Subject: Remote bomb disposal vehicle for our search teams

We supply police bomb disposal units. They need a light tracked robot with an arm, so that an officer can inspect, move or disrupt a suspect package from a safe distance. We expect to take 100 a year.

It travels in a van. With the arm folded it must stand in a bay 1.5 m long and under a shelf at 1.2 m, and it must pass a 600 mm gap. Two officers lift it, so 70 kg is the limit. It should do 2 km/h, drive up a 20° ramp and climb a 100 mm kerb.

The arm should reach 1.4 m from its shoulder. It must handle 5 kg at 1.2 m ahead and 0.9 m to either side, and for a few seconds lift 16 kg at 450 mm in front of the vehicle. Standing still, it should push or draw an object 250 mm in a straight line. It must take boxes 170 mm wide at the fingertips, and hold a 100 mm pipe.

The operator drives by radio or by cable, and needs to see all round, the way ahead and the object being gripped. A branch may push the highest camera with 100 N.

The robot also carries our recoilless disruptor, 5 kg, with its centre within 200 mm of its mount. The mount has a 32 mm face, a central M6 and two M5 on a 21 mm circle. It isn't used with a load in the grip. We need two firing lines that stay dead until someone at the robot has armed them.

It works outdoors in rain, for two hours of mixed driving, handling and watching. Our vans have 24 V chargers.

We aim to pay €40,000 each. You have a general machine and sheet-metal shop, with outside suppliers for castings, mouldings, extrusions, gears, printed parts, finishing and electronics.

# The design

**What tips it, and what lifts**

I start with balance, because a 70 kg vehicle with a long arm tips before it breaks. I budget 48 kg for the chassis and 10.5 kg for the arm. The chassis' centre lies about 340 mm behind the front ground axle, which gives 48 × 9.81 × 0.34 = 160 N m against tipping forward. With 5 kg at 1.2 m, load and arm take about 105 N m. With 16 kg at 450 mm before the tracks they take about 126 N m, enough for seconds on level ground. Sideways the tracks give 48 × 9.81 × 0.21 = 99 N m. The arm needs about 60 with 5 kg at 0.9 m, but about 90 at 1.2 m, so 0.9 m is the sideways limit.

This settles the batteries. A lithium pack would be lighter, but two 12 V, 12 Ah lead-acid blocks are cheap, and their 7 kg sits at the very rear, 557 mm behind the front ground axle. There it gives 38 N m of the balance.

**Tracks for a kerb**

A level track with equal wheels meets a 100 mm kerb above its 57 mm high front axle, and only pushes against it. I raise the front drum's axle to 173 mm, so that the belt meets the kerb on a rising slope.

Skid turning is the hardest steady duty. At 70 kg and a friction of 0.7, turning takes 0.7 × 687 × 0.648 / 4 = 78 N m. Over tracks 360 mm apart that is 216 N each, or 10.8 N m at the drum. The ramp needs 687 × sin 20° × 0.05 / 2 = 5.9 N m before losses. A 180 W gearmotor gives 6.5 N m, and a 12:23 chain makes that 12 N m at 118 rpm, or 2.2 km/h. The motors can't sit on the drum's axis, which lies ahead of the hull and above its deck; hence the chain. Nor do they fit end to end: each is 157 mm long, and the hull is 242 mm wide inside. Each motor's body lies 35 mm to one side of its output shaft, so the two bodies nest with 12 mm between them.

A smooth belt would need high tension to drive in the wet. Mine has teeth of 12.7 mm pitch on aramid cord. It needs its own mould, the main tooling I accept. The rear wheel slides 4 mm each way to tension it. The side plates are 5 mm 6061, laser cut, with the bearing seats then bored in one set-up.

**An arm that folds and also pushes straight**

One straight arm of 1.4 m would overhang the van bay. Two links fold back over the hull, and the whole robot is then about 1.29 m long. A longer upper link could give the reach, but not a simple straight push, for which the operator would have to work several joints together. So a 25 mm square slide runs 300 mm out of a 38 mm boom. Reach is 305 + 1,058 + 244 = 1,607 mm.

The boom lies beside the upper link, 68 mm off the arm's middle. The claw hangs back across the wrist, 4 mm from that middle, so its load hardly twists the links. With 5 kg and the slide out, the boom's mouth sees about 49 N m, and the slide's section of 1,308 mm³ bends with 37 MPa.

**Joints at a price**

Linear actuators are cheap, but can't swing a shoulder 210° or an elbow 270° on a simple crank. Strain-wave gears would do it, but several of them strain the €40,000. I use stock planetary gearmotors with worm pairs. Three worm sizes serve six drives.

- **Shoulder:** 5 kg at full stretch needs 78 N m, and the arm itself 75. The motor gives 15 × 24 × 0.5 = 180 N m.
- **Elbow:** the same pose needs about 111 N m; 140 is there. The 16 kg lift needs about 157 with the claw hanging down, within the 190 N m peak.
- **Turret:** the stretched arm on a 10° cross slope needs 153 × sin 10° = 27 N m, against 40.
- **Disruptor mount:** 5 × 9.81 × 0.2 = 10 N m. It has a 40 N m drive of its own, of the same pieces as the turret's, which saves designing another gear set.
- **Wrist:** pitch needs about 12 N m with 5 kg held level, against 20. Roll has 8 N m.
- **Slide:** 0.45 N m on a 3 mm lead at 32% gives 300 N.
- **Grip:** 40 N m shared by two fingers, 148 mm from pivot to vee, is 135 N.

At the shoulder's 230 N m peak, the 36 mm pitch radius puts 6.4 kN along the worm. Tapered roller bearings carry it, and two 6 mm dowels pass it to the housing at 113 MPa in shear. The lifting worms have a lead angle of 6.3°, too steep to trust when greased, so both motors have spring brakes. The turret, the wrist's pitch and roll, and the disruptor's mount have smaller loads and no brake; whether they hold with the power off is to be tested. The grip shares the wrist's worm, so the test must include a held package; a drive that slips needs a spring brake, and room for it; the grip's would also need a slip ring with more ways. The wheels are aluminium bronze, bought throated, since our own hob cuts only straight across.

The elbow's worm lies 43.5 mm from its axis, so motor and worm fit lengthwise inside the upper link and no elbow chain is needed. The lower link is two 12 mm bars. At their weakest section, through the holes of the brace screws, the shoulder's peak torque bends them with at most 51 MPa.

A four-point slewing ring takes the arm's tipping moment in 11 mm of height. Two spaced bearings would use up the hull depth that the turret's worm pair needs.

**Made a hundred at a time**

Cast housings would need patterns, and the same bores would still be machined. At 100 a year I mill shoulder, upper link and wrist from 6061, each as an open trough with a cover located by a dowel and a diamond pin. Pocket corners suit an ordinary cutter. The hull tub is 3 mm 5052, which takes its 4 mm bend radius and welds well. Boom, slide and mast are sawn from stock tube; the slide's acetal guide and piston have 0.3 mm of room in the boom's bore for its tolerance.

**Eyes, leads and firing**

One camera looks ahead from the shoulder, one sits on the claw, and a zoom camera with a lamp pans a full turn on the mast. With 100 N at the top of its tilt arm, the mast bends with 43 MPa at its upper clamp screw.

A slip ring through the turret would allow endless turning, but the wheel's shaft fills the middle. Two outside harnesses loop round turret and elbow instead, and the turret turns 150° each way. A coiled lead follows the slide. The claw's roll is endless, so its grip motor is fed through a small slip ring.

Both firing lines pass a key switch on the upper link. Until its key is turned, it opens both lines and shorts their sockets. Spring terminals would stand open to the rain, and corroded contacts can spoil a shot, so each line ends in a sealed socket with a cap. These two are coded unlike all the others, so that a firing lead can't go into a live one. Two leads are to come with the robot, with bare ends for the disruptor's own connector; they aren't in the model yet.

**Putting it together**

Hull, motors, boards and tail come first, then each track unit, built on its inner plate. Turret and shoulder go in with the deck. The links follow, and the finished boom slides in from behind and takes the wrist with its claw. Batteries, lid, rack and mast come last. A hatch reaches the power board's fuse with the arm in place, one pin and one plug free the wrist, and the batteries charge in place.

**Check against the brief**

- **Length, width, height:** met; about 1.29 m folded, 518 mm over the handles, 1,068 mm at the lamp's worst tilt.
- **Mass:** met on estimate. The design figure is 56 kg, and the budget above comes to 58.5. The handles lie near the balance point, and half of 70 kg bends one with at most 87 MPa.
- **Speed:** met, 2.2 km/h.
- **Ramp and kerb:** the ramp's torque is met; climbing is to be tested. The rigid tail's rollers sit 58 mm above the floor and clear it up to about 22° of pitch. At 36 mm they would touch at 14°, short of the ramp's 20°, and unload the rear wheels. The tail comes off with three pins.
- **Reach and straight stroke:** met, 1,607 and 300 mm.
- **5 kg and 16 kg:** met by drives and balance on estimate, to be load tested. The 16 kg must hang from the claw, in the vees or by a handle. At full reach I allow only 2.5 kg, and only ahead: to the side, arm and load would take about 59 + 35 = 94 of the 99 N m. 5 kg at full stretch to the side tips the robot, so the controller must enforce these limits. That is still missed: how it judges the load has to be worked out, as the worms' friction blurs what the motor currents tell.
- **Grip:** met; 192 mm at the tips, and the vees still hold a 115 mm pipe.
- **View:** met all round, but the head tilts only 48° down. The forward camera turns with the turret, so it shows the way only while the turret faces ahead. Otherwise the zoom camera must; if a driving test finds that too little, the bow plate needs a fixed camera.
- **100 N on the camera:** not shown. The mast's tube holds, but hangs on one 13 mm rack post. Alone, that post would take 100 × 0.831 = 83 N m at the box and bend with 385 MPa, where S355 yields at 355. The other posts' share must be worked out; if it is too small, the posts must be thicker. The mast's joints are to be tested.
- **Radio or cable, 24 V charging:** radio and sockets are provided; the range is to be tested, and the operator's unit and cable aren't drawn yet. I must still ask whether the vans' chargers suit lead-acid and keep to the socket's 4 A.
- **Disruptor mount:** face, threads and torque met. Stretched to the side with the slide out, disruptor and arm take about 40 + 59 = 99 N m, all that the tracks give, so the tipping limits must cover it too; the disruptor's room beside the claw is to be tested.
- **Firing lines:** provided; safety to be tested.
- **Rain:** to be tested. Hull and sockets are sealed, those of the firing lines too. The grip worm is open to dirt, which is a miss: it needs a shield, and how that fits round two swinging fingers has to be worked out.
- **Two hours:** to be tested; 288 Wh allows 144 W at the very most.
- **Price:** not costed; the parts list must be priced before release. Lead-acid batteries, worm drives, shared cartridges and few moulds serve it.

With arches 52 mm high all along, the side plates would let a finger reach the chains. From the drum to the second road wheel their edges therefore stay within 10 mm of the belt's teeth, and the idler's bolt remains free on the inner plate. A kerb may press the belt onto these edges, so the climbing test must watch for wear. One harness still bends tightly at the elbow: its loop must be widened, or its flexing life shown. Both tracks together peak at 18 N m each, against 25 for one alone, but turning needs only 10.8. With the shoulder stowed, the controller limits the elbow by the angle sensors of both joints, or it would meet the hull.

**Not yet in the model that follows**

- **No release without:** tipping limits, the grip worm's shield, the two firing leads, the operator's unit and cable, a priced parts list, and proof that the firing lines are safe, that the rack posts and the elbow's harness last, and that turret, wrist, mount and grip hold.

design.py (build123d, millimetres) builds the pieces and their assembly, and ends with product, the parts list, where each made piece names the folder of its shop programs. Its other words: bodies: what moves as one, the first standing still; joins: how the copies of a body hold; joints: a tree, each at 0 in the pose drawn; couples: gears, screws, belts and cables; cables: drawn only; order: each copy with the way it comes from, and how far; show: about six seconds of the product at work; yearly: how many are made in a year; spec: the ratings, loads, sizes and flows of such a product; drives: what moves each axis; tools: tool points with their payload. Part 1 of 6:

FILE: design.py
"""Tracked bomb disposal robot: wedge tracks, turret, two-link arm, telescopic boom, claw and camera mast."""

from collections import defaultdict
from contextlib import contextmanager
from functools import cache, wraps
from math import acos, atan2, ceil, cos, degrees, dist, pi, radians, sin, sqrt, tan
from types import SimpleNamespace as Sizes

from build123d import *


X, Y, Z = Vector(1, 0, 0), Vector(0, 1, 0), Vector(0, 0, 1)  # the robot drives toward -X
SKETCH_PLANES = {tuple(X): Plane.YZ, tuple(Y): Plane.XZ, tuple(Z): Plane.XY}
CENTRE = [(0, 0)]


def polar(radius, angle, centre=(0, 0)):
    return centre[0] + radius * cos(radians(angle)), centre[1] + radius * sin(radians(angle))


def bolt_circle(diameter, count, start=0, centre=(0, 0)):
    return [polar(diameter / 2, start + 360 * k / count, centre) for k in range(count)]


def grid(firsts, seconds):
    return [(a, b) for a in firsts for b in seconds]


def both(size):
    return -size, size


# Materials and finishes
AL, AL_SHEET, AL_TUBE, AL_STRONG = "aluminium 6061-T6", "aluminium 5052-H32", "aluminium 6063-T6", "aluminium 7075-T6"
STEEL, WELD_STEEL, STAINLESS = "alloy steel 42CrMo4", "structural steel S355", "stainless steel 303"
ACETAL, FOAM = "acetal (POM)", "foam"  # the foam is closed-cell EPDM
GREY, BLACK, SLATE, BRIGHT = "#50524e paint", "#1b1c20 paint", "#302f36 paint", "aluminium"

# Standards
PITCH = {3: 0.5, 4: 0.7, 5: 0.8, 6: 1, 8: 1.25, 10: 1.5}  # ISO 261
CLEARANCE = {3: 3.4, 4: 4.5, 5: 5.5, 6: 6.6, 8: 9}  # ISO 273
RUN_OUT, SUNK_HEAD, BACKLASH = 3, 2.24, 0.1  # in pitches, thread diameters and modules
KEYS = {8: (3, 3, 1.8), 12: (4, 4, 2.5), 15: (5, 5, 3), 20: (6, 6, 3.5), 30: (8, 7, 4)}  # DIN 6885: width, height, seat
K6, TIGHT, SNUG, SLIP = 0.01, 0.02, 0.01, 0.05  # a journal's oversize, the undersize of a press seat and of a small bearing's, and a spigot's play
DRAW = 0.3  # a shaft ends so far inside its hub, so that the end screw clamps the hub on a shoulder
TUBE_PLAY, EDGE_BREAK = 0.3, 0.4  # a plug's room in the bore of stock tube, and the chamfer round a large plate
DIAMOND_LAND, DIAMOND_PLAY = 1, 0.07  # the width of a diamond pin's two lands, and their undersize
PIN_COLLAR, PIN_RECESS = (2, 1), (3, 1.1)  # its collar and the collar's recess: wider than the shank by, and high
SOCKET_THREAD, HARNESS_THREAD = dict(m=12, pitch=1), dict(m=20, pitch=1.5)  # IEC 61076-2-101 M12, and M20 panel threads
GROMMETS, INSERT = {6: 4, 14: 10}, 4  # bores by hole, and the length of a heat-set insert
P_CLIP_REACH, P_CLIP_WALL = 10, 1.5  # from a P clip's screw to its eye, and the eye's wall

# Rolling bearings, ISO 15, 104 and 355: bore, outside, width, and a flange's diameter and width
BEARINGS = {
    "686": (6, 13, 5), "688": (8, 16, 5), "6901": (12, 24, 6), "6904": (20, 37, 9), "6004": (20, 42, 12), "6005": (25, 47, 12),
    "6805": (25, 37, 7), "6808": (40, 52, 7), "7000": (10, 26, 8), "7002": (15, 32, 9), "71800": (10, 19, 5),
    "30202": (15, 35, 11.75), "AXK0619": (6, 19, 5.75), "F6808": (40, 52, 7, 55, 1.5),
}
SHAFT_WASHER, WORM_BUSH, ROLL_BUSH = 2.75, (6, 10, 4), (8, 11, 3)  # a thrust bearing's turning washer, and plain bushes

# Planetary gearmotors by diameter; tail: diameter and length of the encoder's case
MOTOR_36 = Sizes(d=36, gear=42, length=104, tail=(33, 8), shaft=10, out=24, flat=1, boss=18, screws=bolt_circle(28, 4))
MOTOR_28 = Sizes(d=28, gear=28, length=62, tail=(25, 8), shaft=6, out=14, flat=0.5, boss=11, screws=bolt_circle(20, 2, 90))
MOTOR_22 = Sizes(d=22, gear=28, length=68, tail=(19, 8), shaft=6, out=17, flat=0.5, boss=8, screws=bolt_circle(17, 2, 90))
BRAKED_36 = Sizes(**vars(MOTOR_36) | dict(length=110, tail=(22, 16), out=28))
STOUT_28 = Sizes(**vars(MOTOR_28) | dict(shaft=8, out=17))
BOSS_HIGH, MOTOR_PLATE, SHIM = 1.5, 5, 1

# Worm cartridges: the worm lies along X with its motor at +X, the wheel below it
HEAVY = Sizes(  # shoulder and elbow
    name="Lift", module=3, worm=27, thread=16, neck=19.6, far=26.25, near=26.25, bearings=("30202", "30202"), lip=3, bush=None,
    pin=(4, 18), pin_level=21.5, half=19, under=20.5, back=20.5, nose=4.5, corners=grid(both(15), both(16)), plate_screw=(4, 14),
    feet=grid(both(19), both(14)), foot_screw=4, dowels=grid([0], both(14)), motor=BRAKED_36, most_teeth=24, horn=1,
)
BIG = Sizes(  # turret and tool mount
    name="Arm", module=2, worm=24, thread=13, neck=19, far=21, near=26, bearings=("7000", "7002"), lip=2, bush=None,
    pin=(4, 18), pin_level=22.5, half=19, under=19, back=22, nose=0, corners=grid(both(15), both(15)), plate_screw=(3, 12),
    feet=grid((-20, 19), both(14)), foot_screw=4, dowels=[], motor=MOTOR_36, most_teeth=30, horn=0.5,
)
SMALL = Sizes(  # wrist pitch and grip
    name="Wrist", module=1.5, worm=15, thread=9, neck=11.2, far=14.25, near=17, bearings=("AXK0619", "71800"), lip=4, bush=WORM_BUSH,
    pin=(2.5, 10), pin_level=15, half=14, under=14, back=17.5, nose=0, corners=grid(both(11.2), both(8.1)), plate_screw=(3, 10),
    feet=grid((-14, 10), both(10)), foot_screw=3, dowels=[], motor=MOTOR_22, most_teeth=36, horn=0.3,
)
# At rated torque one tooth alone bends with 220 MPa at the shoulder, 210 at the elbow and 220 at a finger; the flanks press with 600 to 700.
# The wheels' bronze yields at 400 MPa, and the flanks slide at 0.1 m/s at most.
SHOULDER_TEETH, ELBOW_TEETH, ARM_TEETH, WRIST_TEETH, FINGER_TEETH, WORM_FLANK = 24, 20, 30, 36, 21, 25
WHEEL_FACE, SMALL_FACE, WHEEL_HUB, SENSOR_ARM = 10, 6, 12, 37  # half widths, and the reach of the sensor's lug
ARM_KEY, JOINT_KEY = 20, 22  # one round-ended key in turret and tool mount, two square-ended ones in shoulder and elbow
JOINT_SEAT, SHRINK, THRUST_DOWEL = 30, 0.04, (6, 10)  # the lifting wheels' bore and its interference
THRUST_SEAT = THRUST_DOWEL[0] + 0.02  # a slip fit in the housing, so that both dowels find their press seats in the frame
SENSOR_SEATS = {20: 25, 25: 28}  # the step beside a journal

# Hull
HULL_FRONT, HULL_REAR, HULL_HALF = -300, 345, 124
HULL_BOTTOM, HULL_WALL, HULL_BEND, END_PLATE = 42, 3, 4, 6
TUB_TOP, RIM_TOP, DECK_UNDER, DECK = 141, 147, 148, 154
FLOOR, HULL_INSIDE = HULL_BOTTOM + HULL_WALL, HULL_HALF - HULL_WALL
LID_SEAM, RIM_LINE, HATCH_HALF = 120, 115, 106
HATCHES = [(-284, 106), (128, 338)]
GASKET, GASKET_FREE, GASKET_STOP = DECK_UNDER - RIM_TOP, 1.5, 7  # foam, squeezed a third, with a steel ring at each screw
DECK_SCREWS = grid((-289, -190, -90, 12, 111), both(RIM_LINE)) + grid([-292], both(45)) + [(113, 0)]
LID_SCREWS = grid((129, 190, 270, 335), both(RIM_LINE))
PANEL, PANEL_UNDER, PANEL_TOP = (14, 102, -106, 86), DECK + GASKET, DECK + GASKET + 3
SERVICE, COVER_LAP, COVER_EDGE = (-114, 0, -74, 108), 11, 6
COVER_ROWS = {PANEL: [-10], SERVICE: [-42, 44]}  # the middle screws; the service cover's lie beside the shoulder's tail
VENT_AT = (0, 122)
PANEL_SMALL, PANEL_LARGE = [(34, -40), (60, -66)], [(48, 14), (48, 56)]
PANEL_CAPS = [(38, -84), (82, 6)]  # charger and tether
STOP_AT, STOP_THREAD = (-8, -96), dict(m=16, pitch=1)

# Batteries and boards
BATTERY, BATTERY_MIDDLE, TRAY_THICK, POST_ROD, BATTERY_BAR = (98, 151, 95), 233, 6, 12, (20, 5)
TAB_X, TAB_SPAN, TAB_WIDE, TAB_HIGH = 30, (62, 70), 6.3, 5  # DIN 46244
BATTERY_POSTS, FUSE_SCREW, FUSE_LEADS = [(BATTERY_MIDDLE, y) for y in both(88)], 56, (16, 11.5, 67)
BOARD_THICK, STANDOFF, STANDOFF_HOLE, BOARD_EDGE = 1.6, 10, 4.2, 5
BOARDS = {  # middle x, y, level of the stand-offs' feet, length, width
    "Track board": (-66, -54, HULL_BOTTOM, 110, 100),
    "Power board": (-66, 54, HULL_BOTTOM, 110, 100),
    "Arm board": (48, 0, HULL_BOTTOM, 100, 200),
    "Control board": (205, -10, DECK_UNDER, 80, 140),
}
BOARD_PLUGS = {  # from each board's middle
    "Track board": {"left motor": (-47, -22), "right motor": (-47, 22), "left brake": (-25, -45.5), "right brake": (-25, 45.5), "supply": (30, 42), "bus": (48, -25)},
    "Power board": {"battery": (47, 26), "tracks": (30, -42), "arm": (47, -26), "stop": (5, -44), "charger": (32, 44), "bus": (-32, -44)},
    "Arm board": {
        "supply": (-42, 20), "bus": (-42, -22), "turret": (34, 76), "elbow": (-40, 53), "power": (34, 18), "shoulder": (12, -32),
        "head": (34, -79), "signals": (-24, 84), "trunk": (-25, -84), "firing": (-12, -43),
    },
    "Control board": {"trunk": (-15, 59), "slide": (-26, -48), "camera": (-26, -10), "spare": (-26, 30), "radio": (30, 10), "tether": (30, -46)},
}
TRUNK_PEGS = grid(both(8.35), [5.8])  # of the angled Micro-Fit header
RADIO_AT, RADIO_SCREWS, LID_SOCKETS = (282, 0), grid([0], both(55)), grid([190], both(88))

# Track units: sizes across a unit count from its middle plane
TRACK_Y, PLATE_IN, PLATE_OUT, DISC_IN, DISC_THICK = 180, 33, 38, 39, 6
AXLE_Z, AXLE_STEP = 57, 216
AXLES = [((k - 1.5) * AXLE_STEP, AXLE_Z) for k in range(4)]
DRUM_AT, DRUM_D, DRUM_TEETH, WHEEL_D, WHEEL_RIM = (-436, 173), 100, 25, 77, 9
DRUM_RIMS, DRUM_GROOVE = [(-15, -4), (18, 29)], (7, DRUM_D + 0.6)  # a groove's diameter, and its circle
JOURNAL, SHOULDER_RING = 40, 43.5
WHEEL_SEAT, END_FLOAT = 52.01, 0.3  # the standing outer rings slide into H7 seats, and their flanges hold the wheel with this play
BELT_HALF, BELT_BACK, BELT_TOOTH, CLEAT_HIGH, CLEATS = 38, 4, 2.5, 12, 49  # three teeth of 12.7 (ISO 5296 H) to a cleat
CORD_HALF, CORD_THICK = 27, 1
CROWN_TOP, CROWN_R, CROWN_LEAN = (0, 165), 1200, 9.5
BELT_LINE = [  # the land between the belt's teeth
    (*DRUM_AT, DRUM_D / 2),
    (*AXLES[0], WHEEL_D / 2 + BELT_TOOTH),
    (*AXLES[3], WHEEL_D / 2 + BELT_TOOTH),
    (*polar(CROWN_R, 270 - CROWN_LEAN, CROWN_TOP), CROWN_R),
]
DISC_BOLTS = bolt_circle(27, 2)
DISC_TURNS = [85, -22, 40, -12]
SPACERS = [(-249, 95), (1, 117)]
MOUNTS = [(-280, 118), (-20, 72), (190, 100)]
COVER_AT, COVER_LEAN, COVER_THICK = (-277, 144), 2, 1.5
COVER_SCREWS = grid((-78, 0, 78), both(22))
HANDLE_AT, HANDLE_SPAN, HANDLE_OUT, HANDLE_ROD, HANDLE_BEND, HANDLE_FOOT = (-58, 145), 100, 30, 10, 15, 6
HANDLE_FEET = [(HANDLE_AT[0] + x, HANDLE_AT[1]) for x in both(HANDLE_SPAN / 2)]
SKID_SCREWS, SKID_THICK = [(-247, 189), (-139, 175), (40, 148)], 10
TABS, TAB_SCREWS, TAB_THICK = [(-364, 201, -7.5), (270, 97, -11.5)], grid(both(8), [0]), 6  # x, z, lean
KEEPER_SCREWS = [(260, 42), (262, 29)]
JACK_X, JACK_Z, JACK_BLOCK, JACK_TRAVEL = 231, 71, (14, 34), 4
JACK_SCREWS = [(JACK_X, JACK_Z + z) for z in both(10)]
BRIDGE_X, BRIDGE, BRIDGE_Z = 252, (18, 50), 76
LOCK_BOLT, CHEEK_DOWEL, CHEEK_THICK = (BRIDGE_X - 3, 92), (BRIDGE_X, 60), 6
CHEEK_GUIDE, GUIDE_PIN = (294, 78), (6, 12)  # behind the wheel's disc

# Traction drive: chain 06B to ISO 606
CHAIN_PITCH, CHAIN_ROLLER, CHAIN_LINKS, CHAIN_PLANE, SPROCKET_THICK = 9.525, 6.35, 72, -24, 5.3
MOTOR_TEETH, CHAIN_TEETH, CHAIN_CENTRES, TRACTION_Z = 12, 23, 258.5, 82.5
TRACTION_AT = (DRUM_AT[0] + sqrt(CHAIN_CENTRES**2 - (DRUM_AT[1] - TRACTION_Z) ** 2), TRACTION_Z)
CHAIN_PLATE, IDLER_AT, IDLER_D, IDLER_POST, IDLER_END = 4.1, (-364, 109), 26, 14, -15.5  # half a link plate's height; the idler under the lower run
IDLER_TRAVEL = polar(18, 73, IDLER_AT)  # the slot's far end, for a chain that has worn by 1%
CHAIN_LINE = [(*p, CHAIN_PITCH / 2 / sin(pi / n)) for p, n in ((DRUM_AT, CHAIN_TEETH), (TRACTION_AT, MOTOR_TEETH))]
CHAIN_LINE.insert(1, (*IDLER_AT, -IDLER_D / 2 - CHAIN_PLATE - SLIP))
TRACTION_SCREWS, TRACTION_OFFSET, TRACTION_SHAFT, TRACTION_NECK, SEAL_HOUSING = bolt_circle(42, 4, 45), (35, 4), 15, 17, 9
O_RING, O_RING_ROOM = (50, 2), 1.5
BONDED_SEALS, BONDED_THICK, BONDED_LIP = {5: (5.7, 7.4, 10), 6: (6.7, 8.25, 11)}, 1, 0.15  # inside the lip, inside and outside the steel
SHAFT_OUT, SPROCKET_HUB = TRACK_Y + CHAIN_PLANE + SPROCKET_THICK / 2 - HULL_INSIDE, 18
SPROCKET_SCREWS = bolt_circle(52, 4, 45)

# Tail
POST_REAR, POST_HALF, POST_FOOT, POST_GROOVE, TAIL_BLADE = 372, 17.5, 48, 353, 10
POST_SCREWS, TAIL_PINS = [(0, 58), (0, 92), (0, 120)], [(361, z) for z in (133, 106, 74)]
TAIL_PIVOT, TAIL_AXLE, TAIL_HALF, TAIL_WALL = (386, 89), (476, 73), 32, 8  # the rollers clear the floor up to 22 degrees of pitch
TAIL_BOTTOM, TAIL_FLOOR, TAIL_SCREWS = 66, 72, [(410, 0), (445, 0)]

# Turret
TURRET_X, RING_FIXED, RING_TOP, TURRET_TOP, RING_BORE = -190, 164.5, 165, 171, 56
RING_SCREWS = bolt_circle(120, 8, 22.5)
TABLE_SCREWS = [polar(44, a + b) for a in both(90) for b in (-20, 0, 20)]
FOOT_SCREWS, COVER_FEET, RING_DOWELS = grid(both(36), [-26]), [polar(44, 90 + a) for a in both(52)], bolt_circle(120, 2, 90)
TURRET_WHEEL_Z, HANGER_Y, HANGER_THICK = DECK_UNDER - BIG.half, (BIG.worm + BIG.module * ARM_TEETH) / 2 + BIG.back, 12
HANGER_SCREWS = grid(both(42), [HANGER_Y + HANGER_THICK / 2])
SUMP_SCREWS = grid((-32, 6), [HANGER_Y + HANGER_THICK / 2])
HANGER_UNDER, SUMP, SUMP_WALL = DECK_UNDER - 2 * BIG.half, (-38, 48, -38), 1.5

# Shoulder and lower link, from the shoulder's axis
SHOULDER_AT, SHOULDER_HALF, LOWER_LINK, LOWER_ANGLE = (-240, 245), 33, 305, 4
SHOULDER_FOOT, SHOULDER_TOP, SHOULDER_CHIN, COVER_SILL = TURRET_TOP - SHOULDER_AT[1], 45, -54, 9.5
SHOULDER_SCREWS = [(-47, -66), (-47, -30), (56, -18), (165, -66), (165, -30)]
SHOULDER_DOWELS = [(-47, -48), (165, -48)]
SHOULDER_SOCKET, GREASE_PLUGS = (151, -48), grid([0], (-27, -9, 9))
BAR_IN, BAR_OUT, BAR_HIGH, BAR_END = 35, 47, 42, 64
HUB_SCREWS, HUB_BOSS, HUB_FLANGE, HUB_HEX, HUB_NOSE = bolt_circle(44, 6), 30, 4, 17, 31
BRACE_X, BRACE_LONG, BRACE_THICK, BRACE_Z, BRACE_PITCH = 128, 56, 10, 15, 21
BRACE_SCREWS = grid([BRACE_X + x for x in both(BRACE_PITCH)], both(BRACE_Z))
CLIP_HIGH, CLIP_CABLE, CLIP_LANE = 21, 12, 12
CLIPS, TIES = [(128, 0), (262, -28)], [(98, 0), (215, 0)]  # along the link, and lean
EYE_AT, EYE_SCREWS, BRACKET_SCREWS = (-8, -79, -33), grid(both(7), [0]), grid((-14, -2), [-48])  # the drive camera
BRACKET, BRACKET_Z = (60, 20, 4), -61
GUIDE_LANES, GUIDE_THICK = grid((-48, -61), [-53]), 4

# Upper link, from the elbow's axis
UPPER_ANGLE, LINK_HALF, LINK_UNDER, LINK_TOP, TOOL_X = 12, 23, 18, 68, -478
LINK_BOSSES = (-185, -280)
LINK_SCREWS = [(50, 0), (20, -47), (-36, -36), *grid(LINK_BOSSES, (25, 61)), (TOOL_X, -40), (TOOL_X - 40, 36)]
LINK_DOWELS = [(40, -30), (TOOL_X - 40, 20)]
CARRIER_SCREWS, CARRIER_SPIGOT, CARRIER_OUT = bolt_circle(54, 4, 45), 46, 34
JUNCTION, JUNCTION_OUT = (-162, -120, 15, 71), 54
JUNCTION_SCREWS, JUNCTION_SOCKETS = grid([-157], (26.5, 59.5)), [(-38, 29), (-38, 57)]
JUNCTION_WAY, TOOL_FACE = (-149, 43), 34
FIRING_SOCKETS, PEG_AT, LINK_SOCKET, NOSE_PLUG = grid((-206, -179), [43]), (-263, 46), (-331, -5), (-511, 41)
ARMING_AT, ARMING_DEEP = (-303, -5), 14
SLIDE_LEAD, LEAD_CLIP_AT = 4, (-88, 52)  # the lead's diameter, and its clip on the cover

# Boom, along the upper link
BOOM_Y, BOOM_Z, BOOM, SLIDE, TUBE_WALL, STROKE = 68, 89, 38, 25, 2, 300
BOOM_FRONT, BOOM_REAR, SLIDE_FRONT, SLIDE_REAR = -570, 12, -628, -62
BOOM_PLUG, SLIDE_PLUG = (size - 2 * TUBE_WALL - TUBE_PLAY for size in (BOOM, SLIDE))
CLAMPS, CLAMP_THICK, CLAMP_WALL, CLAMP_TOP = (-411, -229), 12, 7, 125
SHOE_HIGH, SHOE_DIMPLE, SHOE_LIP, REED_GROOVE = 6, 1, (2, 3), (14, 5)  # the lip's and the groove's width and height
STRAP_THICK, STRAP_SCREWS = 6, grid([0], both(LINK_HALF + CLAMP_WALL / 2))
GUIDE_SCREWS = grid((BOOM_FRONT + 6, BOOM_FRONT + 44), both(6))
HEAD_PLATE, HEAD_PLUG, CASE_DEEP, SLIDE_TEETH, GEAR_LONG = 5, 24, 16, 31, 10
HEAD_SCREWS, CASE_SCREWS = grid([BOOM_REAR - 12], both(12)), grid((-14.5, SLIDE_TEETH + 14.5), both(14.5))
HOOD_LONG, PISTON_LONG, PISTON_SCREW = 155, 20, SLIDE_REAR - 16
NUT_SCREWS, MAGNET_AT, MAGNET = bolt_circle(24, 2, 45), (0, -12.4), (6, 3)
REED_X = [SLIDE_REAR + PISTON_LONG - MAGNET[1] / 2 - run for run in (0, STROKE)]
GEAR_X, HOOD_SCREW, HOOD_WAY = BOOM_REAR + HEAD_PLATE + 0.5, (BOOM_REAR - HOOD_LONG + 6, 0), (-100, 33)
HOOD_TOP_SCREWS = grid([BOOM_REAR - 15], (31, 43))
GUIDE_LONG, STOP_BAR, STOP_SCREWS, HOOD_STUD, HOOD_RECESS = 50, (12, 4), grid((-500, -440), [0]), 12, 4
SPIGOT_LONG, SPIGOT_SCREWS = 40, grid(both(5.5), (-6.8, 5.5))
LOCK_PIN = (-602, -1)  # under the middle, so that the wrist locks only the right way up

# Wrist, from the pitch axis in the boom's middle plane
WRIST_AT, WRIST_HALF, WRIST_BOSS, WRIST_TOP, WRIST_REAR = (-756, 68), 18, 10, 68, 156
WRIST_HUB, WRIST_SENSOR_ARM = 19, 25
WRIST_SCREWS, WRIST_DOWELS = [(-33, 40), (0, -34), (46, 60), (37, 8), (120, 33)], [(-3, 60), (110, 14)]
WRIST_SOCKETS, WRIST_REAR_SOCKET = [(140, 53), (104, 36)], (0, 53)
PITCH_SCREWS = bolt_circle(26, 4, 45)
WRIST_SIDE_SCREWS, WRIST_TOP_SCREW, CLAW_REAR_SCREW = grid([50], (37, 61)), (28, 5), (-16, 48)  # they close threads for accessories

# Claw, from the body's underside on the roll axis
CLAW_ANGLE, CLAW_Y, PITCH_AT = 30, -4, (8, 44)  # palm and fingers swing outside the wrist's plugs
CLAW_FRONT, CLAW_REAR, CLAW_HALF, CLAW_HIGH, CLAW_CAP = -52, 35, 26, 72, 120
CLAW_SCREWS = grid((CLAW_FRONT + 5, CLAW_REAR - 5), both(CLAW_HALF - 5))
ROLL_TEETH, PINION_TEETH, GEAR_ROOM, ROLL_FLOOR, ROLL_BEARINGS = 44, 25, 12, 15, (12, 25)
ROLL_MOTOR_X, ROLL_FACE, ROLL_KEY, SPINDLE_NOSE, CAP_BRIM = -(ROLL_TEETH + PINION_TEETH) / 2, (2, 10), 8, 41, 10
PALM_TOP, PALM_BOTTOM, PALM_HALF, PALM_WEB, PALM_SCREWS = -3, -50, 21, 4, grid(both(6), both(16))
FINGER_AT = ((SMALL.worm + SMALL.module * FINGER_TEETH) / 2, -26)
FINGER_IN, FINGER_OUT, FINGER_PIN, FINGER_DOWELS = 7.5, 13.5, 6, bolt_circle(13, 2)
KNEE, FINGER_SLANT, FINGER_WIDE, FINGER_LONG, WEB_RUNS = (40, -26), 245, 19, 104, (12, 62)
WEB_SCREWS = [polar(run, FINGER_SLANT, KNEE) for run in WEB_RUNS]
JAW_SCREWS = [polar(run, FINGER_SLANT, KNEE) for run in (84, 97)]
JAW_FACE, JAW_TIP, JAW_LIP, JAW_HEEL, JAW_FORK = 2.2 - FINGER_AT[0], -174, -166, -108, (5, -155)  # the fork's width and root
JAW_VEE = (JAW_FACE + 8, -148)  # its lower flank still leans inward when the fingers hold a pipe of 115
JAW_LINE = [(JAW_FACE, JAW_TIP), (JAW_FACE, JAW_LIP, 8), (*JAW_VEE, 10), (JAW_FACE, JAW_HEEL - 8, 8), (JAW_FACE, JAW_HEEL, 8), (-2, -91, 4)]
PAD_THICK, PAD_HEEL, PAD_FORK = 2, 12, 15  # how far the pad runs past the heel, and its slit past the lip
CLAW_EYE_AT, CLAW_EYE_LEAN, CLAW_EYE_SCREWS = (-43, 30), -12, grid([26], both(11))
SLIP_RING_Z, CAP_ROOF, SLIP_RING_SCREWS, CAP_SOCKETS = 104, 109, grid(both(10), [0]), [(10, 101), (-8, 91)]

# Electronics box, rack, antennas and mast
BOX, BOX_TOP, BOX_WALL = (150, 326, -103, 103), 184, 3
BOX_SCREWS, BOX_SOCKETS = grid((156, 320), both(97)), [(y, 168) for y in (-82, -20, 20, 56, 82)]
RACK_X, RACK_HALF, RACK_TOP, RACK_FOOT, RACK_ROD, RUNG_ROD, RUNG_Y = (225, 312), 113, 388, 160, 13, 12, 66
RACK_POSTS, RACK_LOCK, RACK_FLAT = grid(RACK_X, both(RACK_HALF)), 172, RACK_HALF + 9.7
RACK_SOCKET = 14  # leaves room for paint and for the pull of the welds
AERIAL_BAR, AERIAL_AT, AERIAL_TOP, STUB_AT = (339, 355), (276, 122), 825, (250, 113)
MAST_X, MAST_Y, MAST, MAST_FOOT, MAST_TOP, MAST_OFFSET = 190.5, -107, (25, 38), 287, 843, 4
MAST_CLIP = (10, 447)  # from the mast's middle, and its height
MAST_CLAMP, MAST_SCREWS, SADDLE_SCREWS, MAST_POINTS = (312, 372), (324, 360), (778, 824), (405, 568, 731)

# Camera head
PAN_X, PAN_BOTTOM, PAN_SEAM, PAN_FLOOR, PAN_STEP, PAN_TOP = 234, 738, 753, 832, 838, 868
PAN_TUBE, PAN_BORE, PAN_HEAD, PAN_CAP, CAP_TOP, FOOT_TOP, PAN_LOCK = 46, 38, 61, 73, 887, 891, 843
FOOT_RIM, ARM_FEET, PAN_WIRE = [polar(32, a) for a in (-8, 60, 120, 188)], grid(both(9), [-29]), (0, -15.8)
PAN_STEM, PAN_SENSOR, PAN_SENSOR_WIRE = 15, (23, 4), (0, 16.5)
TILT_Z, ARM_WIDE, ARM_IN, ARM_WALL, ARM_OUT = 988, 54, -10, -16, -41
ARM_WIRE, ARM_EXIT = (0, -21), (-22, 955)
TILT_MOTOR_SCREWS, ARM_COVER_SCREWS = grid((-25, 8), both(9)), grid([-26], both(6.5))
PAN_ANGLE, TILT_ANGLE, CAMERA_SCREWS = 15, 48, bolt_circle(27, 4, 45)
CAMERA, CAMERA_WIDE, LAMP_AT = (-69, 25, -14, 35), 48, (-4, 24, 58)
CAMERA_LENS, CAMERA_SOCKETS, LAMP_SCREWS = (CAMERA_WIDE / 2, 10.5), [(20, 4), (28, 23)], grid([24], both(10))


# ---------------------------------------------------------------- Features

PIECES, MAKERS, FEATURES, OPEN = {}, {}, {}, []


def piece(name, **entry):
    """Enters a piece in the parts list. Its holes, turned steps and teeth are kept as its feature table."""

    def enter(function):
        @cache
        @wraps(function)
        def build():
            OPEN.append([])
            shape = function()
            FEATURES[name] = OPEN.pop()
            return shape

        build.piece = name
        PIECES.setdefault(name, entry)
        return MAKERS.setdefault(name, build)

    return enter


def made(name, material, finish, **more):
    return piece(name, folder=name.lower().replace(" ", "_"), material=material, finish=finish, **more)


def bought(name, sold_as, material, finish, grams, **more):
    return piece(name, bought=sold_as, material=material, finish=finish, grams=grams, **more)


def note(kind, **sizes):
    OPEN[-1].append(dict(kind=kind, **sizes))


def on(axis, level, points):
    """Sketch points on a plane across X (y, z), Y (x, z) or Z (x, y)."""
    return [SKETCH_PLANES[tuple(axis)].from_local_coords(tuple(p)) + axis * level for p in points]


def at(point=(0, 0, 0), z=Z, x=None):
    return Plane(origin=point, z_dir=z, x_dir=x).location


def outline(corners):
    """A closed outline through (a, b) or (a, b, corner radius)."""
    with BuildSketch() as sketch:
        area = sum(p[0] * q[1] - q[0] * p[1] for p, q in zip(corners, [*corners[1:], corners[0]]))
        Polygon(*[c[:2] for c in corners][:: 1 if area > 0 else -1], align=None)
        for a, b, radius in (c for c in corners if len(c) == 3):
            fillet(sketch.vertices().sort_by_distance((a, b, 0))[0], radius)
    return sketch.sketch


def rect(a0, a1, b0, b1, radius=0):
    with BuildSketch() as sketch:
        with Locations(((a0 + a1) / 2, (b0 + b1) / 2)):
            Rectangle(abs(a1 - a0), abs(b1 - b0))
        if radius:
            fillet(sketch.vertices(), radius)
    return sketch.sketch


def circles(diameter, *centres):
    with BuildSketch() as sketch:
        with Locations(*(centres or [(0, 0)])):
            Circle(diameter / 2)
    return sketch.sketch


def hexagon(flats):
    with BuildSketch() as sketch:
        RegularPolygon(flats / 2, 6, major_radius=False)
    return sketch.sketch


def slot(start, end, width):
    middle = (Vector(start) + Vector(end)) / 2
    with BuildSketch() as sketch:
        SlotCenterPoint(middle, end, width)
    return sketch.sketch


def loop(wheels, grow=0):
    """The line of a belt, anticlockwise round wheels (a, b, radius), from where it runs onto the first. A negative radius presses from outside."""
    wheels = [((a, b), r + grow) for a, b, r in wheels]
    pairs = list(zip(wheels, wheels[1:] + wheels[:1]))
    leaves = [degrees(atan2(q[1] - p[1], q[0] - p[0]) - acos((r - s) / dist(p, q))) for (p, r), (q, s) in pairs]
    edges = []
    for k, ((p, r), (q, s)) in enumerate(pairs):
        first, last = leaves[k - 1], leaves[k]
        middle = first + (last - first) % 360 / 2 + 180 * (r < 0)
        edges.append(Edge.make_three_point_arc(*(polar(r, a, p) for a in (first, middle, last))))
        edges.append(Edge.make_line(polar(r, last, p), polar(s, last, q)))
    return edges


def wrapped(wheels, grow=0):
    return Face(Wire(loop(wheels, grow)))


def stations(wheels, count, shift=0):
    """Evenly spaced places along a belt: x points out of the loop, y along it."""
    edges, places = loop(wheels), []
    length = sum(e.length for e in edges)
    for k in range(count):
        run, index = (k + shift) % count * length / count, 0
        while run > edges[index].length:
            run, index = run - edges[index].length, index + 1
        share = run / edges[index].length
        places.append(at(edges[index] @ share, Z, (edges[index] % share).cross(Z)))
    return places


def pad(sketch, axis, start, end, mode=Mode.ADD):
    """Extrudes a sketch along X, Y or Z from one level to another."""
    placed = Pos(axis * min(start, end)) * (SKETCH_PLANES[tuple(axis)].location * sketch)
    extrude(placed, abs(end - start), dir=axis, mode=mode)


def pocket(sketch, axis, start, end):
    pad(sketch, axis, start, end, Mode.SUBTRACT)


def spun(profile):
    """A solid of revolution about Z from points (radius, z)."""
    points = [(r, 0, z) for k, (r, z) in enumerate(profile) if (r, z) != profile[k - 1]]
    return Solid.revolve(Face(Wire.make_polygon(points)), 360, Axis.Z)


def stepped(start, steps, lead, sense):
    """The outline of steps (diameter, up to z), with a lead-in on each edge: sense 1 outside, -1 in a bore."""
    points = []
    for k, (d, end) in enumerate(steps):
        drops = [sense * (d - steps[j][0]) / 2 if 0 <= j < len(steps) else d for j in (k - 1, k + 1)]
        before, after = (round(min(lead, 0.3 * drop), 2) if drop > 0.5 and d else 0 for drop in drops)
        points += [(d / 2 - sense * before, start), (d / 2, start + before), (d / 2, end - after), (d / 2 - sense * after, end)]
        start = end
    return [p for k, p in enumerate(points) if k == 0 or p != points[k - 1]]


def turned(start, steps, bores=None, lead=0.5):
    """A turned body along Z from start: outside steps and bores, each (diameter, up to z)."""
    outside = stepped(start, steps, lead, 1)
    inside = stepped(start, bores or [(0, steps[-1][1])], lead, -1)
    add(spun(outside + inside[::-1]))
    note("turned", outside=outside, inside=inside)


def holes(d, points, way, depth, sink=0, fit=False, thread=0, pitch=0, blind=False):
    """Holes that enter at points and run along way. sink: the diameter of a 90 degree countersink."""
    profile = [(0, 0), (max(sink, d) / 2, 0), (d / 2, max(sink - d, 0) / 2), (d / 2, depth)]
    if thread and blind:
        profile += [((d - pitch) / 2, depth), ((d - pitch) / 2, depth + RUN_OUT * pitch)]
    cutter = spun(profile + [(0, profile[-1][1])])
    add([at(p, way) * cutter for p in points], mode=Mode.SUBTRACT)
    for p in points:
        note("hole", d=d, at=Vector(p), way=way, depth=depth, sink=sink, fit=fit, thread=thread, pitch=pitch, blind=blind)


def tapped(m, points, way, depth, blind=True, pitch=None):
    holes(m, points, way, depth, thread=m, pitch=pitch or PITCH[m], blind=blind)


def clear(m, points, way, depth):
    holes(CLEARANCE[m], points, way, depth)


def sunk(m, points, way, depth):
    """Countersunk for ISO 10642."""
    holes(CLEARANCE[m], points, way, depth, sink=SUNK_HEAD * m)


def seats(d, points, way, depth, blind=False):
    """Reamed or bored H7, with a lead-in."""
    holes(d, points, way, depth, sink=d + 0.6, fit=True, blind=blind)


def locating_seats(d, points, way, depth, blind=False):
    """Press seats for a round dowel and a diamond pin, whose collar is caught in a recess under the mating piece."""
    (first, second), (wider, deep) = points, PIN_RECESS
    seats(d - TIGHT, [first], way, depth, blind)
    holes(d + wider, [second], way, deep, blind=True)
    seats(d - TIGHT, [second + way * deep], way, depth - deep, blind)


def stud(m, start, end, pitch=None):
    """An outside thread along Z."""
    pad(circles(m), Z, start, end)
    note("stud", thread=m, pitch=pitch or PITCH[m], at=Z * start, way=Z, depth=end - start)


def keyseat(d, middle, length, side=1):
    """A seat for a DIN 6885 key on the +X or -X side of a shaft along Z."""
    width, _, deep = KEYS[d]
    reach = (length - width) / 2
    pocket(slot((0, middle - reach), (0, middle + reach), width), X, side * (d / 2 - deep), side * d)
    note("keyseat", width=width, floor=d / 2 - deep, top=d / 2, ends=(middle - reach, middle + reach))


def keyway(d, start, end, twin=False):
    """A DIN 6885 keyway on the +X side of a bore along Z, or one on each side."""
    width, high, deep = KEYS[d]
    top = d / 2 - deep + high + 0.3
    pocket(rect(-top * twin, top, *both(width / 2)), Z, start, end)
    note("broach", section={"type": "rect", "w": 2 * top, "h": width} if twin else {"type": "keyway", "w": width, "to": top}, start=start, end=end)


def half_tooth(module, count, flank, r, shift=0):
    """Half the angle of an involute tooth at radius r, with the hob drawn back by shift."""
    pitch_r, flank = module * count / 2, radians(flank)
    angle = acos(min(pitch_r * cos(flank) / r, 1))
    thick = (pi / 2 - BACKLASH) * module + 2 * shift * tan(flank)
    return degrees(thick / (2 * pitch_r) + tan(flank) - flank - tan(angle) + angle)


def teeth(module, count, start, end):
    """Cuts 20 degree spur teeth into a blank along Z, with a tooth on +X."""
    pitch_r = module * count / 2
    root_r, tip_r = pitch_r - 1.25 * module, pitch_r + 1.1 * module
    radii, edges = (root_r, pitch_r - 0.2 * module, tip_r), []
    for k in range(count):
        middle = 360 * k / count
        rising, falling = ([polar(r, middle + side * half_tooth(module, count, 20, r)) for r in radii] for side in (-1, 1))
        following = polar(root_r, middle + 360 / count - half_tooth(module, count, 20, root_r))
        edges += [Edge.make_three_point_arc(*rising), Edge.make_line(rising[2], falling[2])]
        edges += [Edge.make_three_point_arc(*falling[::-1]), Edge.make_line(falling[0], following)]
    toothed = Solid.extrude(Face(Wire(edges)), Z * (end - start + 2))
    gaps = Solid.make_cylinder(tip_r + 1, end - start, Plane.XY.offset(start)) - Pos(0, 0, start - 1) * toothed
    add(gaps, mode=Mode.SUBTRACT)
    note("teeth", module=module, count=count, start=start, end=end, backlash=BACKLASH * module)


def throated_teeth(size, count, face):
    """Hollows a blank's rim round its worm, and cuts gaps that follow the worm across the face. At z = 0 a tooth stands on +X."""
    module, pitch_r = size.module, size.module * count / 2
    throat_r, hob_r = size.worm / 2 - module, size.worm / 2 + 1.25 * module
    sections = []
    for z in ((face + 0.1) * k / 4 for k in range(-4, 5)):
        shift, twist = hob_r - sqrt(hob_r**2 - z**2), degrees(z * module / size.worm / pitch_r)
        radii = [pitch_r + shift + rise * module for rise in (-1.25, -0.8, 0.1, 1.2)]
        halves = [half_tooth(module, count, WORM_FLANK, r, shift) for r in radii]
        first = [(*polar(r, twist + a), z) for r, a in zip(radii, halves)]
        second = [(*polar(r, twist + 360 / count - a), z) for r, a in zip(radii, halves)][::-1]
        edges = [Edge.make_line(*first[:2]), Edge.make_three_point_arc(*first[1:]), Edge.make_three_point_arc(first[3], (*polar(radii[3], twist + 180 / count), z), second[0])]
        sections.append(Wire(edges + [Edge.make_three_point_arc(*second[:3]), Edge.make_line(*second[2:]), Edge.make_line(second[3], first[0])]))
    gap = Solid.make_loft(sections)
    Torus(centres(size, count), throat_r, mode=Mode.SUBTRACT)
    for parity in (0, 1):
        add([Rot(0, 0, 360 * k / count) * gap for k in range(parity, count, 2)], mode=Mode.SUBTRACT, clean=False)


def worm_thread(size):
    """Cuts a right-hand, single-start worm about Z. At z = 0 the groove lies on +X."""
    lead, pitch_r = pi * size.module, size.worm / 2
    root_r, over_r = pitch_r - 1.2 * size.module, pitch_r + 1.2 * size.module
    floor, mouth = (lead / 4 + (r - pitch_r) * tan(radians(WORM_FLANK)) for r in (root_r, over_r))
    section = Face(Wire.make_polygon([(-root_r, 0, -floor), (-over_r, 0, -mouth), (-over_r, 0, mouth), (-root_r, 0, floor)]))
    path = Rot(0, 0, 180) * Edge.make_helix(lead, lead, pitch_r)
    groove = Solid.sweep(section, Wire([path]), is_frenet=True)
    turns = ceil(size.thread / lead + 0.5)
    for k in range(-turns, turns + 1):
        add(Pos(0, 0, (k - 0.5) * lead) * groove, mode=Mode.SUBTRACT, clean=False)
    note("worm", lead=lead, root=2 * root_r, tip=size.worm + 2 * size.module, floor=2 * floor, reach=size.thread)


def centres(size, count):
    """The centre distance of a worm and its wheel."""
    return (size.worm + size.module * count) / 2


def break_edges(body, axis, level, size):
    """Chamfers the outline and the windows of the largest face that lies across an axis at that level."""
    faces = [f for f in body.faces().filter_by(Axis((0, 0, 0), axis)) if abs(f.center().dot(axis) - level) < 0.01]
    face = max(faces, key=lambda f: f.area)
    chamfer(face.edges(), size)
    note("chamfer", axis=axis, level=level, size=size, windows=[wire.bounding_box().center() for wire in face.inner_wires()])


# ---------------------------------------------------------------- Standard parts

# Every screw has a pre-applied patch that locks and seals its thread
SCREW_NAMES = {"ISO4762": "Cap screw", "ISO7380": "Button screw", "ISO10642": "Countersunk screw", "ISO4017": "Hexagon bolt", "ISO4026": "Set screw"}
CAP, BUTTON, SUNK, HEX, GRUB = SCREW_NAMES
HEADS = {  # head diameter or width across flats, height, key
    CAP: {3: (5.5, 3, 2.5), 4: (7, 4, 3), 5: (8.5, 5, 4), 6: (10, 6, 5)},
    BUTTON: {3: (5.7, 1.65, 2), 4: (7.6, 2.2, 2.5), 5: (9.5, 2.75, 3), 6: (10.5, 3.3, 4)},
    SUNK: {3: (6.72, 1.86, 2), 4: (8.96, 2.48, 2.5), 5: (11.2, 3.1, 3), 6: (13.44, 3.72, 4)},
    HEX: {6: (10, 4, 0), 8: (13, 5.3, 0)},
    GRUB: {3: (3, 2, 1.5), 4: (4, 2.5, 2), 6: (6, 4, 3)},
}


@cache
def screw(standard, m, length, grade=None):
    """Stainless A2-70, or zinc-coated steel of the property class given."""
    size = f"M{m}x{length} {grade}" if grade else f"M{m}x{length}"

    @piece(f"{SCREW_NAMES[standard]} {size}", bought=f"{standard} {size}", finish="zinc steel" if grade else "stainless steel")
    def make_screw():
        head, high, key = HEADS[standard][m]
        top = high if standard in (CAP, BUTTON) else 0
        crown = {
            CAP: [(m / 2, 0), (head / 2, 0), (head / 2, 0.9 * high), (0.45 * head, high)],
            BUTTON: [(m / 2, 0), (head / 2, 0), (head / 2, 0.15 * high), (0.4 * head, 0.65 * high), (0.24 * head, high)],
            SUNK: [(m / 2, -high), (head / 2, 0)],
        }.get(standard, [(m / 2, 0)])
        with BuildPart() as body:
            add(spun([(0, -length), (0.4 * m, -length), (m / 2, 0.1 * m - length), *crown, (0, top)]))
            if key:
                pocket(hexagon(key), Z, top - 0.55 * high, top)
            else:
                pad(hexagon(head), Z, 0, high)
        return body.part

    return make_screw


@cache
def ring_part(name, sold_as, bore, outside, thick, material="stainless steel", finish="stainless steel", density=7.9):
    @bought(name, sold_as, material, finish, round(pi / 4000 * (outside**2 - bore**2) * thick * density, 1))
    def make_ring():
        with BuildPart() as body:
            pad(circles(outside) - circles(bore), Z, 0, thick)
        return body.part

    return make_ring


make_end_washer = ring_part("End washer", "large washer ISO 7094 M6, 6.6 x 22 x 2", 6.6, 22, 2)
make_large_washer = ring_part("Large washer", "large washer ISO 7093 M5, 5.3 x 15 x 1.2", 5.3, 15, 1.2)
make_gear_washer = ring_part("Gear washer", "large washer ISO 7093 M3, 3.2 x 9 x 0.8", 3.2, 9, 0.8)
make_handle_foot = ring_part("Handle foot", f"distance ring 5.3 x 15 x {HANDLE_FOOT}", 5.3, 15, HANDLE_FOOT)
make_gasket_stop = ring_part("Gasket stop", f"distance ring 4.3 x {GASKET_STOP} x {GASKET}", 4.3, GASKET_STOP, GASKET)


@cache
def bonded_seal(m):
    """A steel ring, and the rubber lip in it, which stands out until the screw is tight."""
    bore, web, outside = BONDED_SEALS[m]
    sold_as = f"bonded seal M{m}, {bore} x {outside} x {BONDED_THICK}, nitrile"

    @bought(f"Bonded seal M{m} lip", sold_as, "rubber NBR", "black rubber", 0.02)
    def make_lip():
        with BuildPart() as body:
            pad(circles(web - 0.02) - circles(bore), Z, -BONDED_LIP, BONDED_THICK + BONDED_LIP)
        return body.part

    return ring_part(f"Bonded seal M{m} ring", sold_as, web, outside, BONDED_THICK, "steel", "zinc steel"), make_lip


@piece("O-ring", bought=f"ORING {O_RING[0]}x{O_RING[1]}")
def make_o_ring():
    with BuildPart() as body:
        Torus(sum(O_RING) / 2, O_RING[1] / 2)
    return body.part


@cache
def insert(m):
    @piece(f"Insert M{m}", bought=f"INSERT M{m}x{INSERT}")
    def make_insert():
        with BuildPart() as body:
            pad(circles(m + 1) - circles(m), Z, -INSERT, 0)
        return body.part

    return make_insert


@bought("Circlip", "external circlip DIN 471 25 x 1.2", "spring steel", "blackened steel", 2, flexible=True)
def make_circlip():
    with BuildPart() as body:
        pad(circles(30) - circles(23.9) - rect(0, 20, *both(1.5)) - circles(2, *[polar(13.5, a) for a in both(15)]), Z, 0, 1.2)
    return body.part


def lip_seal(bore, outside, wide):
    return ring_part(f"Lip seal {bore}", f"shaft seal DIN 3760 {bore} x {outside} x {wide}", bore, outside, wide, "rubber NBR", "black rubber", 1.5)


def bush(bore, outside, long):
    return ring_part(f"Bush {bore}", f"sintered bronze bush {bore} x {outside} x {long}, oiled", bore + SLIP, outside, long, "sintered bronze", "bronze", 6.6)


def thrust_bearing(code):
    """The cage with its housing washer, and under it the shaft washer, which slips on its journal, standing on z = 0."""
    bore, outside, wide = BEARINGS[code]
    sold_as = f"needle thrust bearing {code} with washers AS and LS, {bore} x {outside} x {wide}"
    grams = 0.005 * (outside**2 - bore**2) * wide

    @bought(f"Bearing {code} outer", sold_as, "bearing steel", "steel", round(grams / 2, 1))
    def make_cage():
        with BuildPart() as body:
            turned(SHAFT_WASHER + 0.02, [(outside - 0.1, wide)], [(bore + 0.2, wide)], lead=0.2)
        return body.part

    return make_cage, ring_part(f"Bearing {code} inner", sold_as, bore + SLIP, outside - 0.4, SHAFT_WASHER, "bearing steel", "steel")


@cache
def bearing(code):
    """Outer and inner ring of a bearing, standing on z = 0."""
    if code.startswith("AXK"):
        return thrust_bearing(code)
    bore, outside, wide, *flange = BEARINGS[code]
    kinds = {"3": "tapered roller bearing {}", "6": "ball bearing {} 2RS", "7": "angular contact ball bearing {} 2RS", "F": "flanged ball bearing {} 2RS C3"}
    sold_as, split = f"{kinds[code[0]].format(code)}, {bore} x {outside} x {wide}", bore + 0.32 * (outside - bore)
    grams = 0.0046 * (outside**2 - bore**2) * wide

    @bought(f"Bearing {code} outer", sold_as, "bearing steel", "steel", round(0.7 * grams, 1))
    def make_outer_ring():
        with BuildPart() as body:
            turned(0, [*([flange] if flange else []), (outside, wide)], [(split + 0.1, wide)], lead=0.2)
            for level in (0, wide - 0.4):
                pocket(circles(outside - 0.3 * (outside - bore)), Z, level, level + 0.4)
        return body.part

    @bought(f"Bearing {code} inner", sold_as, "bearing steel", "steel", round(0.3 * grams, 1))
    def make_inner_ring():
        with BuildPart() as body:
            turned(0, [(split, wide)], [(bore, wide)], lead=0.2)
        return body.part

    return make_outer_ring, make_inner_ring


@cache
def key(d, length, form="A"):
    """A parallel key, as it lies in the seat of a shaft of diameter d. Form A has round ends, form B square ones."""
    width, high, deep = KEYS[d]

    @bought(f"Key {width}x{length}", f"parallel key DIN 6885 {form} {width} x {high} x {length}", "steel C45", "steel", round(0.0074 * width * high * length, 1))
    def make_key():
        plan = slot(*grid([0], both((length - width) / 2)), width) if form == "A" else rect(*both(width / 2), *both(length / 2))
        with BuildPart() as body:
            pad(plan, X, d / 2 - deep, d / 2 - deep + high)
        return body.part

    return make_key

def gearmotor(name, size, rating, grams, keyed=False, pinned_to=None):
    """Case and shaft of a planetary gearmotor with its encoder: the face is z = 0, the shaft points up."""
    sold_as = f"planetary gear motor {size.d} mm, 24 V {rating}, encoder" + ", cross-drilled shaft" * bool(pinned_to)

    @bought(f"{name} motor", sold_as, "steel and zinc", "steel", grams)
    def make_motor():
        with BuildPart() as body:
            turned(-size.length, [(size.tail[0], size.tail[1] - size.length), (size.d - 1, -size.gear), (size.d, 0), (size.boss, BOSS_HIGH)])
            pocket(circles(size.shaft + 0.1), Z, -10, BOSS_HIGH)
            tapped(3, on(Z, 0, size.screws), -Z, 6)
        return body.part

    @bought(f"{name} motor shaft", sold_as, STEEL, "steel", round(0.0062 * size.shaft**2 * (size.out + 10)))
    def make_motor_shaft():
        with BuildPart() as body:
            turned(-10, [(size.shaft, size.out)])
            if keyed:
                keyseat(size.shaft, ROLL_FLOOR - sum(ROLL_FACE) / 2, ROLL_KEY + KEYS[size.shaft][0])
            elif pinned_to:
                level = frame_ends(pinned_to)[1] + MOTOR_PLATE - pinned_to.pin_level
                holes(pinned_to.pin[0] + TIGHT, [(size.shaft / 2, 0, level)], -X, size.shaft)
            else:
                pocket(rect(size.shaft / 2 - size.flat, size.shaft, *both(size.shaft)), Z, 4, size.out)
        return body.part

    return make_motor, make_motor_shaft


TURRET_MOTOR = gearmotor("Turret", MOTOR_36, "30 W, 50:1, 75 rpm, 3.2 N m", 400, pinned_to=BIG)  # also the tool mount's
SHOULDER_MOTOR = gearmotor("Shoulder", BRAKED_36, "60 W, 160:1, 25 rpm, 15 N m, spring brake", 560, pinned_to=HEAVY)  # also the elbow's
SLIDE_MOTOR = gearmotor("Slide", MOTOR_22, "24 W, 21:1, 400 rpm, 0.45 N m", 140)
PITCH_MOTOR = gearmotor("Pitch", MOTOR_22, "22 W, 68:1, 120 rpm, 1.25 N m", 145, pinned_to=SMALL)
GRIP_MOTOR = gearmotor("Grip", MOTOR_22, "12 W, 512:1, 15 rpm, 4.5 N m", 155, pinned_to=SMALL)
ROLL_MOTOR = gearmotor("Roll", STOUT_28, "12 W, 326:1, 18 rpm, 4.8 N m", 200, keyed=True)
PAN_MOTOR = gearmotor("Pan", MOTOR_28, "4 W, 600:1, 7.5 rpm, 2 N m", 170)
FULL_TURN = "absolute magnetic ring encoder, 360 degrees, analogue output"  # for pan and wrist pitch, which turn further than a potentiometer reads


@cache
def angle_sensor(bore, low=WHEEL_HUB, high=BIG.half, wall=BIG.half, arm=SENSOR_ARM, kind="potentiometer 5 k, 355 degrees"):
    """Case and rotor of a hollow-shaft angle sensor. It lies from low to high beside a worm wheel, whose middle is z = 0, with its lug on a wall."""
    sold_as = f"hollow-shaft {kind}, steel hub, bore {bore}, 42 x {high - low:g}"

    @bought(f"Angle sensor {bore}", sold_as, "PBT", "black plastic", 12)
    def make_sensor():
        with BuildPart() as body:
            pad(circles(42) + slot((0, 0), (arm, 0), 7), Z, low + 1, high - 0.5)
            pad(circles(6, (arm, 0)), Z, high - 0.5, wall)
            pocket(circles(bore + 4.3), Z, low, high)
            tapped(3, [(arm, 0, wall)], -Z, wall - low - 1, blind=False)
        return body.part

    @bought(f"Angle sensor {bore} rotor", sold_as, STAINLESS, "stainless steel", round(0.05 * (bore + 2) * (high - low)))
    def make_sensor_rotor():
        with BuildPart() as body:
            turned(low, [(bore + 4, high)], [(bore - TIGHT, high)], lead=0.3)
        return body.part

    return make_sensor, make_sensor_rotor


def connector_socket(name, sold_as, thread, long, nut, high, mouth, grams):
    @bought(name, sold_as, "brass", "nickel", grams)
    def make_socket():
        with BuildPart() as body:
            turned(0, [(nut - 3, 5), (nut, high)], lead=0.8)
            pad(hexagon(round(0.92 * nut)), Z, 0, 3)
            stud(start=-long, end=0, **thread)
            tapped(mouth, [(0, 0, high)], -Z, 7, blind=False, pitch=1)
        return body.part

    return make_socket


SOCKET_HIGH, HARNESS_HIGH, SOCKET_MOUTH, HARNESS_MOUTH = 15, 24, 12, 23
make_socket = connector_socket("M12 socket", "circular connector M12, A-coded panel socket, IP67, 4 A", SOCKET_THREAD, 3.5, 15, SOCKET_HIGH, SOCKET_MOUTH, 14)
make_firing_socket = connector_socket("Firing socket", "circular connector M12, B-coded panel socket, IP67, 4 A", SOCKET_THREAD, 3.5, 15, SOCKET_HIGH, SOCKET_MOUTH, 14)
make_hybrid_socket = connector_socket("M12 hybrid socket", "circular connector M12, hybrid panel socket, IP67, 12 A on two poles, seven for signals", SOCKET_THREAD, 3.5, 15, SOCKET_HIGH, SOCKET_MOUTH, 14)
make_harness_socket = connector_socket("Harness socket", "circular connector M23, panel socket, 26 poles, IP67, 7 A", HARNESS_THREAD, 8, 26, HARNESS_HIGH, HARNESS_MOUTH, 45)


def angled_plug(name, sold_as, finish, head, mouth, tail, grams):
    reach, _, level = tail

    @bought(name, sold_as, "TPU", finish, grams)
    def make_plug():
        with BuildPart() as body:
            turned(0, [(head, 2 * level)], lead=1)
            stud(mouth, -6, 0, pitch=1)
            add(at(Z * level, X) * spun([(0, 0), (0.41 * head, 0), (0.39 * head, 0.6 * reach), (0.3 * head, reach), (0, reach)]))
        return body.part

    return make_plug


PLUG_TAIL, HARNESS_TAIL = Vector(32, 0, 8.5), Vector(50, 0, 12)
make_orange_plug = angled_plug("Orange plug", "circular connector M12, angled moulded plug, orange", "#f59a10 plastic", 15, SOCKET_MOUTH, PLUG_TAIL, 12)
make_black_plug = angled_plug("Black plug", "circular connector M12, angled moulded plug, black", "black plastic", 15, SOCKET_MOUTH, PLUG_TAIL, 12)
make_harness_elbow = angled_plug("Harness elbow plug", "circular connector M23, angled moulded plug", "black plastic", 26, HARNESS_MOUTH, HARNESS_TAIL, 40)
STRAIGHT_TAIL, BOOT_TAIL = 32, 58


def straight_plug(name, colour, finish):
    @bought(name, f"circular connector M12, straight moulded plug, {colour}", "TPU", finish, 10)
    def make_plug():
        with BuildPart() as body:
            turned(0, [(15, 14), (12, 24), (9, STRAIGHT_TAIL)], lead=1)
            stud(SOCKET_MOUTH, -6, 0, pitch=1)
        return body.part

    return make_plug


make_wrist_plug = straight_plug("Wrist plug", "orange", "#f59a10 plastic")
make_box_plug = straight_plug("Box plug", "black", "black plastic")


@bought("Harness plug", "circular connector M23, straight plug with ribbed boot", "TPU", "black plastic", 40)
def make_harness_plug():
    with BuildPart() as body:
        ribs = [step for k in range(4) for step in ((15 - k, 38 + 5 * k), (19 - k, 41 + 5 * k))]
        turned(0, [(26, 22), (21, 36), *ribs, (13, BOOT_TAIL)], lead=0)
        stud(HARNESS_MOUTH, -6, 0, pitch=1)
    return body.part


@bought("Dust cap", "circular connector M12, metal dust cap", "brass", "nickel", 12)
def make_dust_cap():
    with BuildPart() as body:
        turned(0, [(20, 9), (7, 11)], lead=1)
        stud(SOCKET_MOUTH, -6, 0, pitch=1)
    return body.part


def pull_ring():
    with Locations(Pos(0, 0, 4) * Rot(0, -22, 0) * Pos(12.5, 0, 0)):
        Torus(12.5, 1)


@cache
def ring_pin(grip):
    @bought(f"Ring pin {grip:g}", f"detent pin with spring ball and pull ring, 6 x {grip:g}", "stainless steel", "stainless steel", 14)
    def make_ring_pin():
        with BuildPart() as body:
            turned(-grip - 6, [(5.95, 0), (9, 7)], lead=0.8)
            with Locations((-1.9, 0, -grip - 1.2)):
                Sphere(1.5)
            pull_ring()
        return body.part

    return make_ring_pin


@bought("Ring screw", "thumb screw M4 x 12 with folding ring", "stainless steel", "stainless steel", 7)
def make_ring_screw():
    with BuildPart() as body:
        turned(0, [(9, 7)], lead=0.8)
        stud(4, -12, 0)
        pull_ring()
    return body.part


@bought("Board standoff", f"closed-end press-in pillar M3 x {STANDOFF}, for a hole of {STANDOFF_HOLE}", "steel", "zinc steel", 0.9)
def make_board_standoff():
    with BuildPart() as body:
        pad(circles(STANDOFF_HOLE + 0.1), Z, 0, STANDOFF)
        tapped(3, [Z * STANDOFF], -Z, 4)
    return body.part


def p_clip(bore):
    eye = P_CLIP_REACH, bore / 2 + P_CLIP_WALL
    with BuildPart() as body:
        pad(rect(-5, P_CLIP_REACH, 0, 2) + circles(bore + 2 * P_CLIP_WALL, eye) - circles(bore, eye), Y, -5, 5)
        clear(4, [(0, 0, 2)], -Z, 2)
    return body.part


@bought("Cable clamp", "P clip, nylon, 8 mm, M4", "PA6", "black plastic", 2)
def make_cable_clamp():
    return p_clip(8)


@bought("Lead clip", f"P clip, nylon, {SLIDE_LEAD} mm, M4", "PA6", "black plastic", 1)
def make_lead_clip():
    # Holds the slide's lead ahead of the narrow gap in which the lower link passes the boom
    return p_clip(SLIDE_LEAD)


@cache
def grommet(hole, wall):
    @bought(f"Grommet {hole}", f"rubber grommet {GROMMETS[hole]} x {hole}, for a wall of {wall}", "rubber EPDM", "black rubber", hole / 10)
    def make_grommet():
        with BuildPart() as body:
            turned(-1, [(hole + 3, 0), (hole, wall), (hole + 3, wall + 1)], [(GROMMETS[hole], wall + 1)], lead=0.3)
        return body.part

    return make_grommet


@bought("Cable tie", "cable tie 3.6 mm, black", "PA6", "black plastic", 0.5)
def make_cable_tie():
    # Straps the two harnesses to the lower link's bar
    with BuildPart() as body:
        upper = [(-BAR_IN, BAR_HIGH / 2), (-BAR_OUT, BAR_HIGH / 2), (-BAR_OUT - CLIP_CABLE - 5, CLIP_LANE + 4, 5)]
        bundle = outline(upper + [(y, -z, *radius) for y, z, *radius in upper[::-1]])
        head = rect(-BAR_OUT, 5 - BAR_OUT, BAR_HIGH / 2, BAR_HIGH / 2 + 4.5)
        pad(Face(bundle.wire().offset_2d(1.2)) - bundle, X, *both(1.8))
        pad(head, X, *both(2.8))
    return body.part


make_cable_bush = ring_part("Cable bush", "rubber sleeve 4.4 x 6 x 4", 4.4, 6, 4, "rubber EPDM", "black rubber", 1.2)


# ---------------------------------------------------------------- Hull


def moved(points, centre, turn=0):
    """Sketch points, turned about their origin and moved to a centre."""
    c, s = cos(radians(turn)), sin(radians(turn))
    return [(centre[0] + a * c - b * s, centre[1] + a * s + b * c) for a, b in points]


def board_holes(name):
    *_, length, width = BOARDS[name]
    return grid(both(length / 2 - BOARD_EDGE), both(width / 2 - BOARD_EDGE) + (0,) * (width > 150))


def board_feet(level):
    return [p for name, size in BOARDS.items() if size[2] == level for p in moved(board_holes(name), size)]
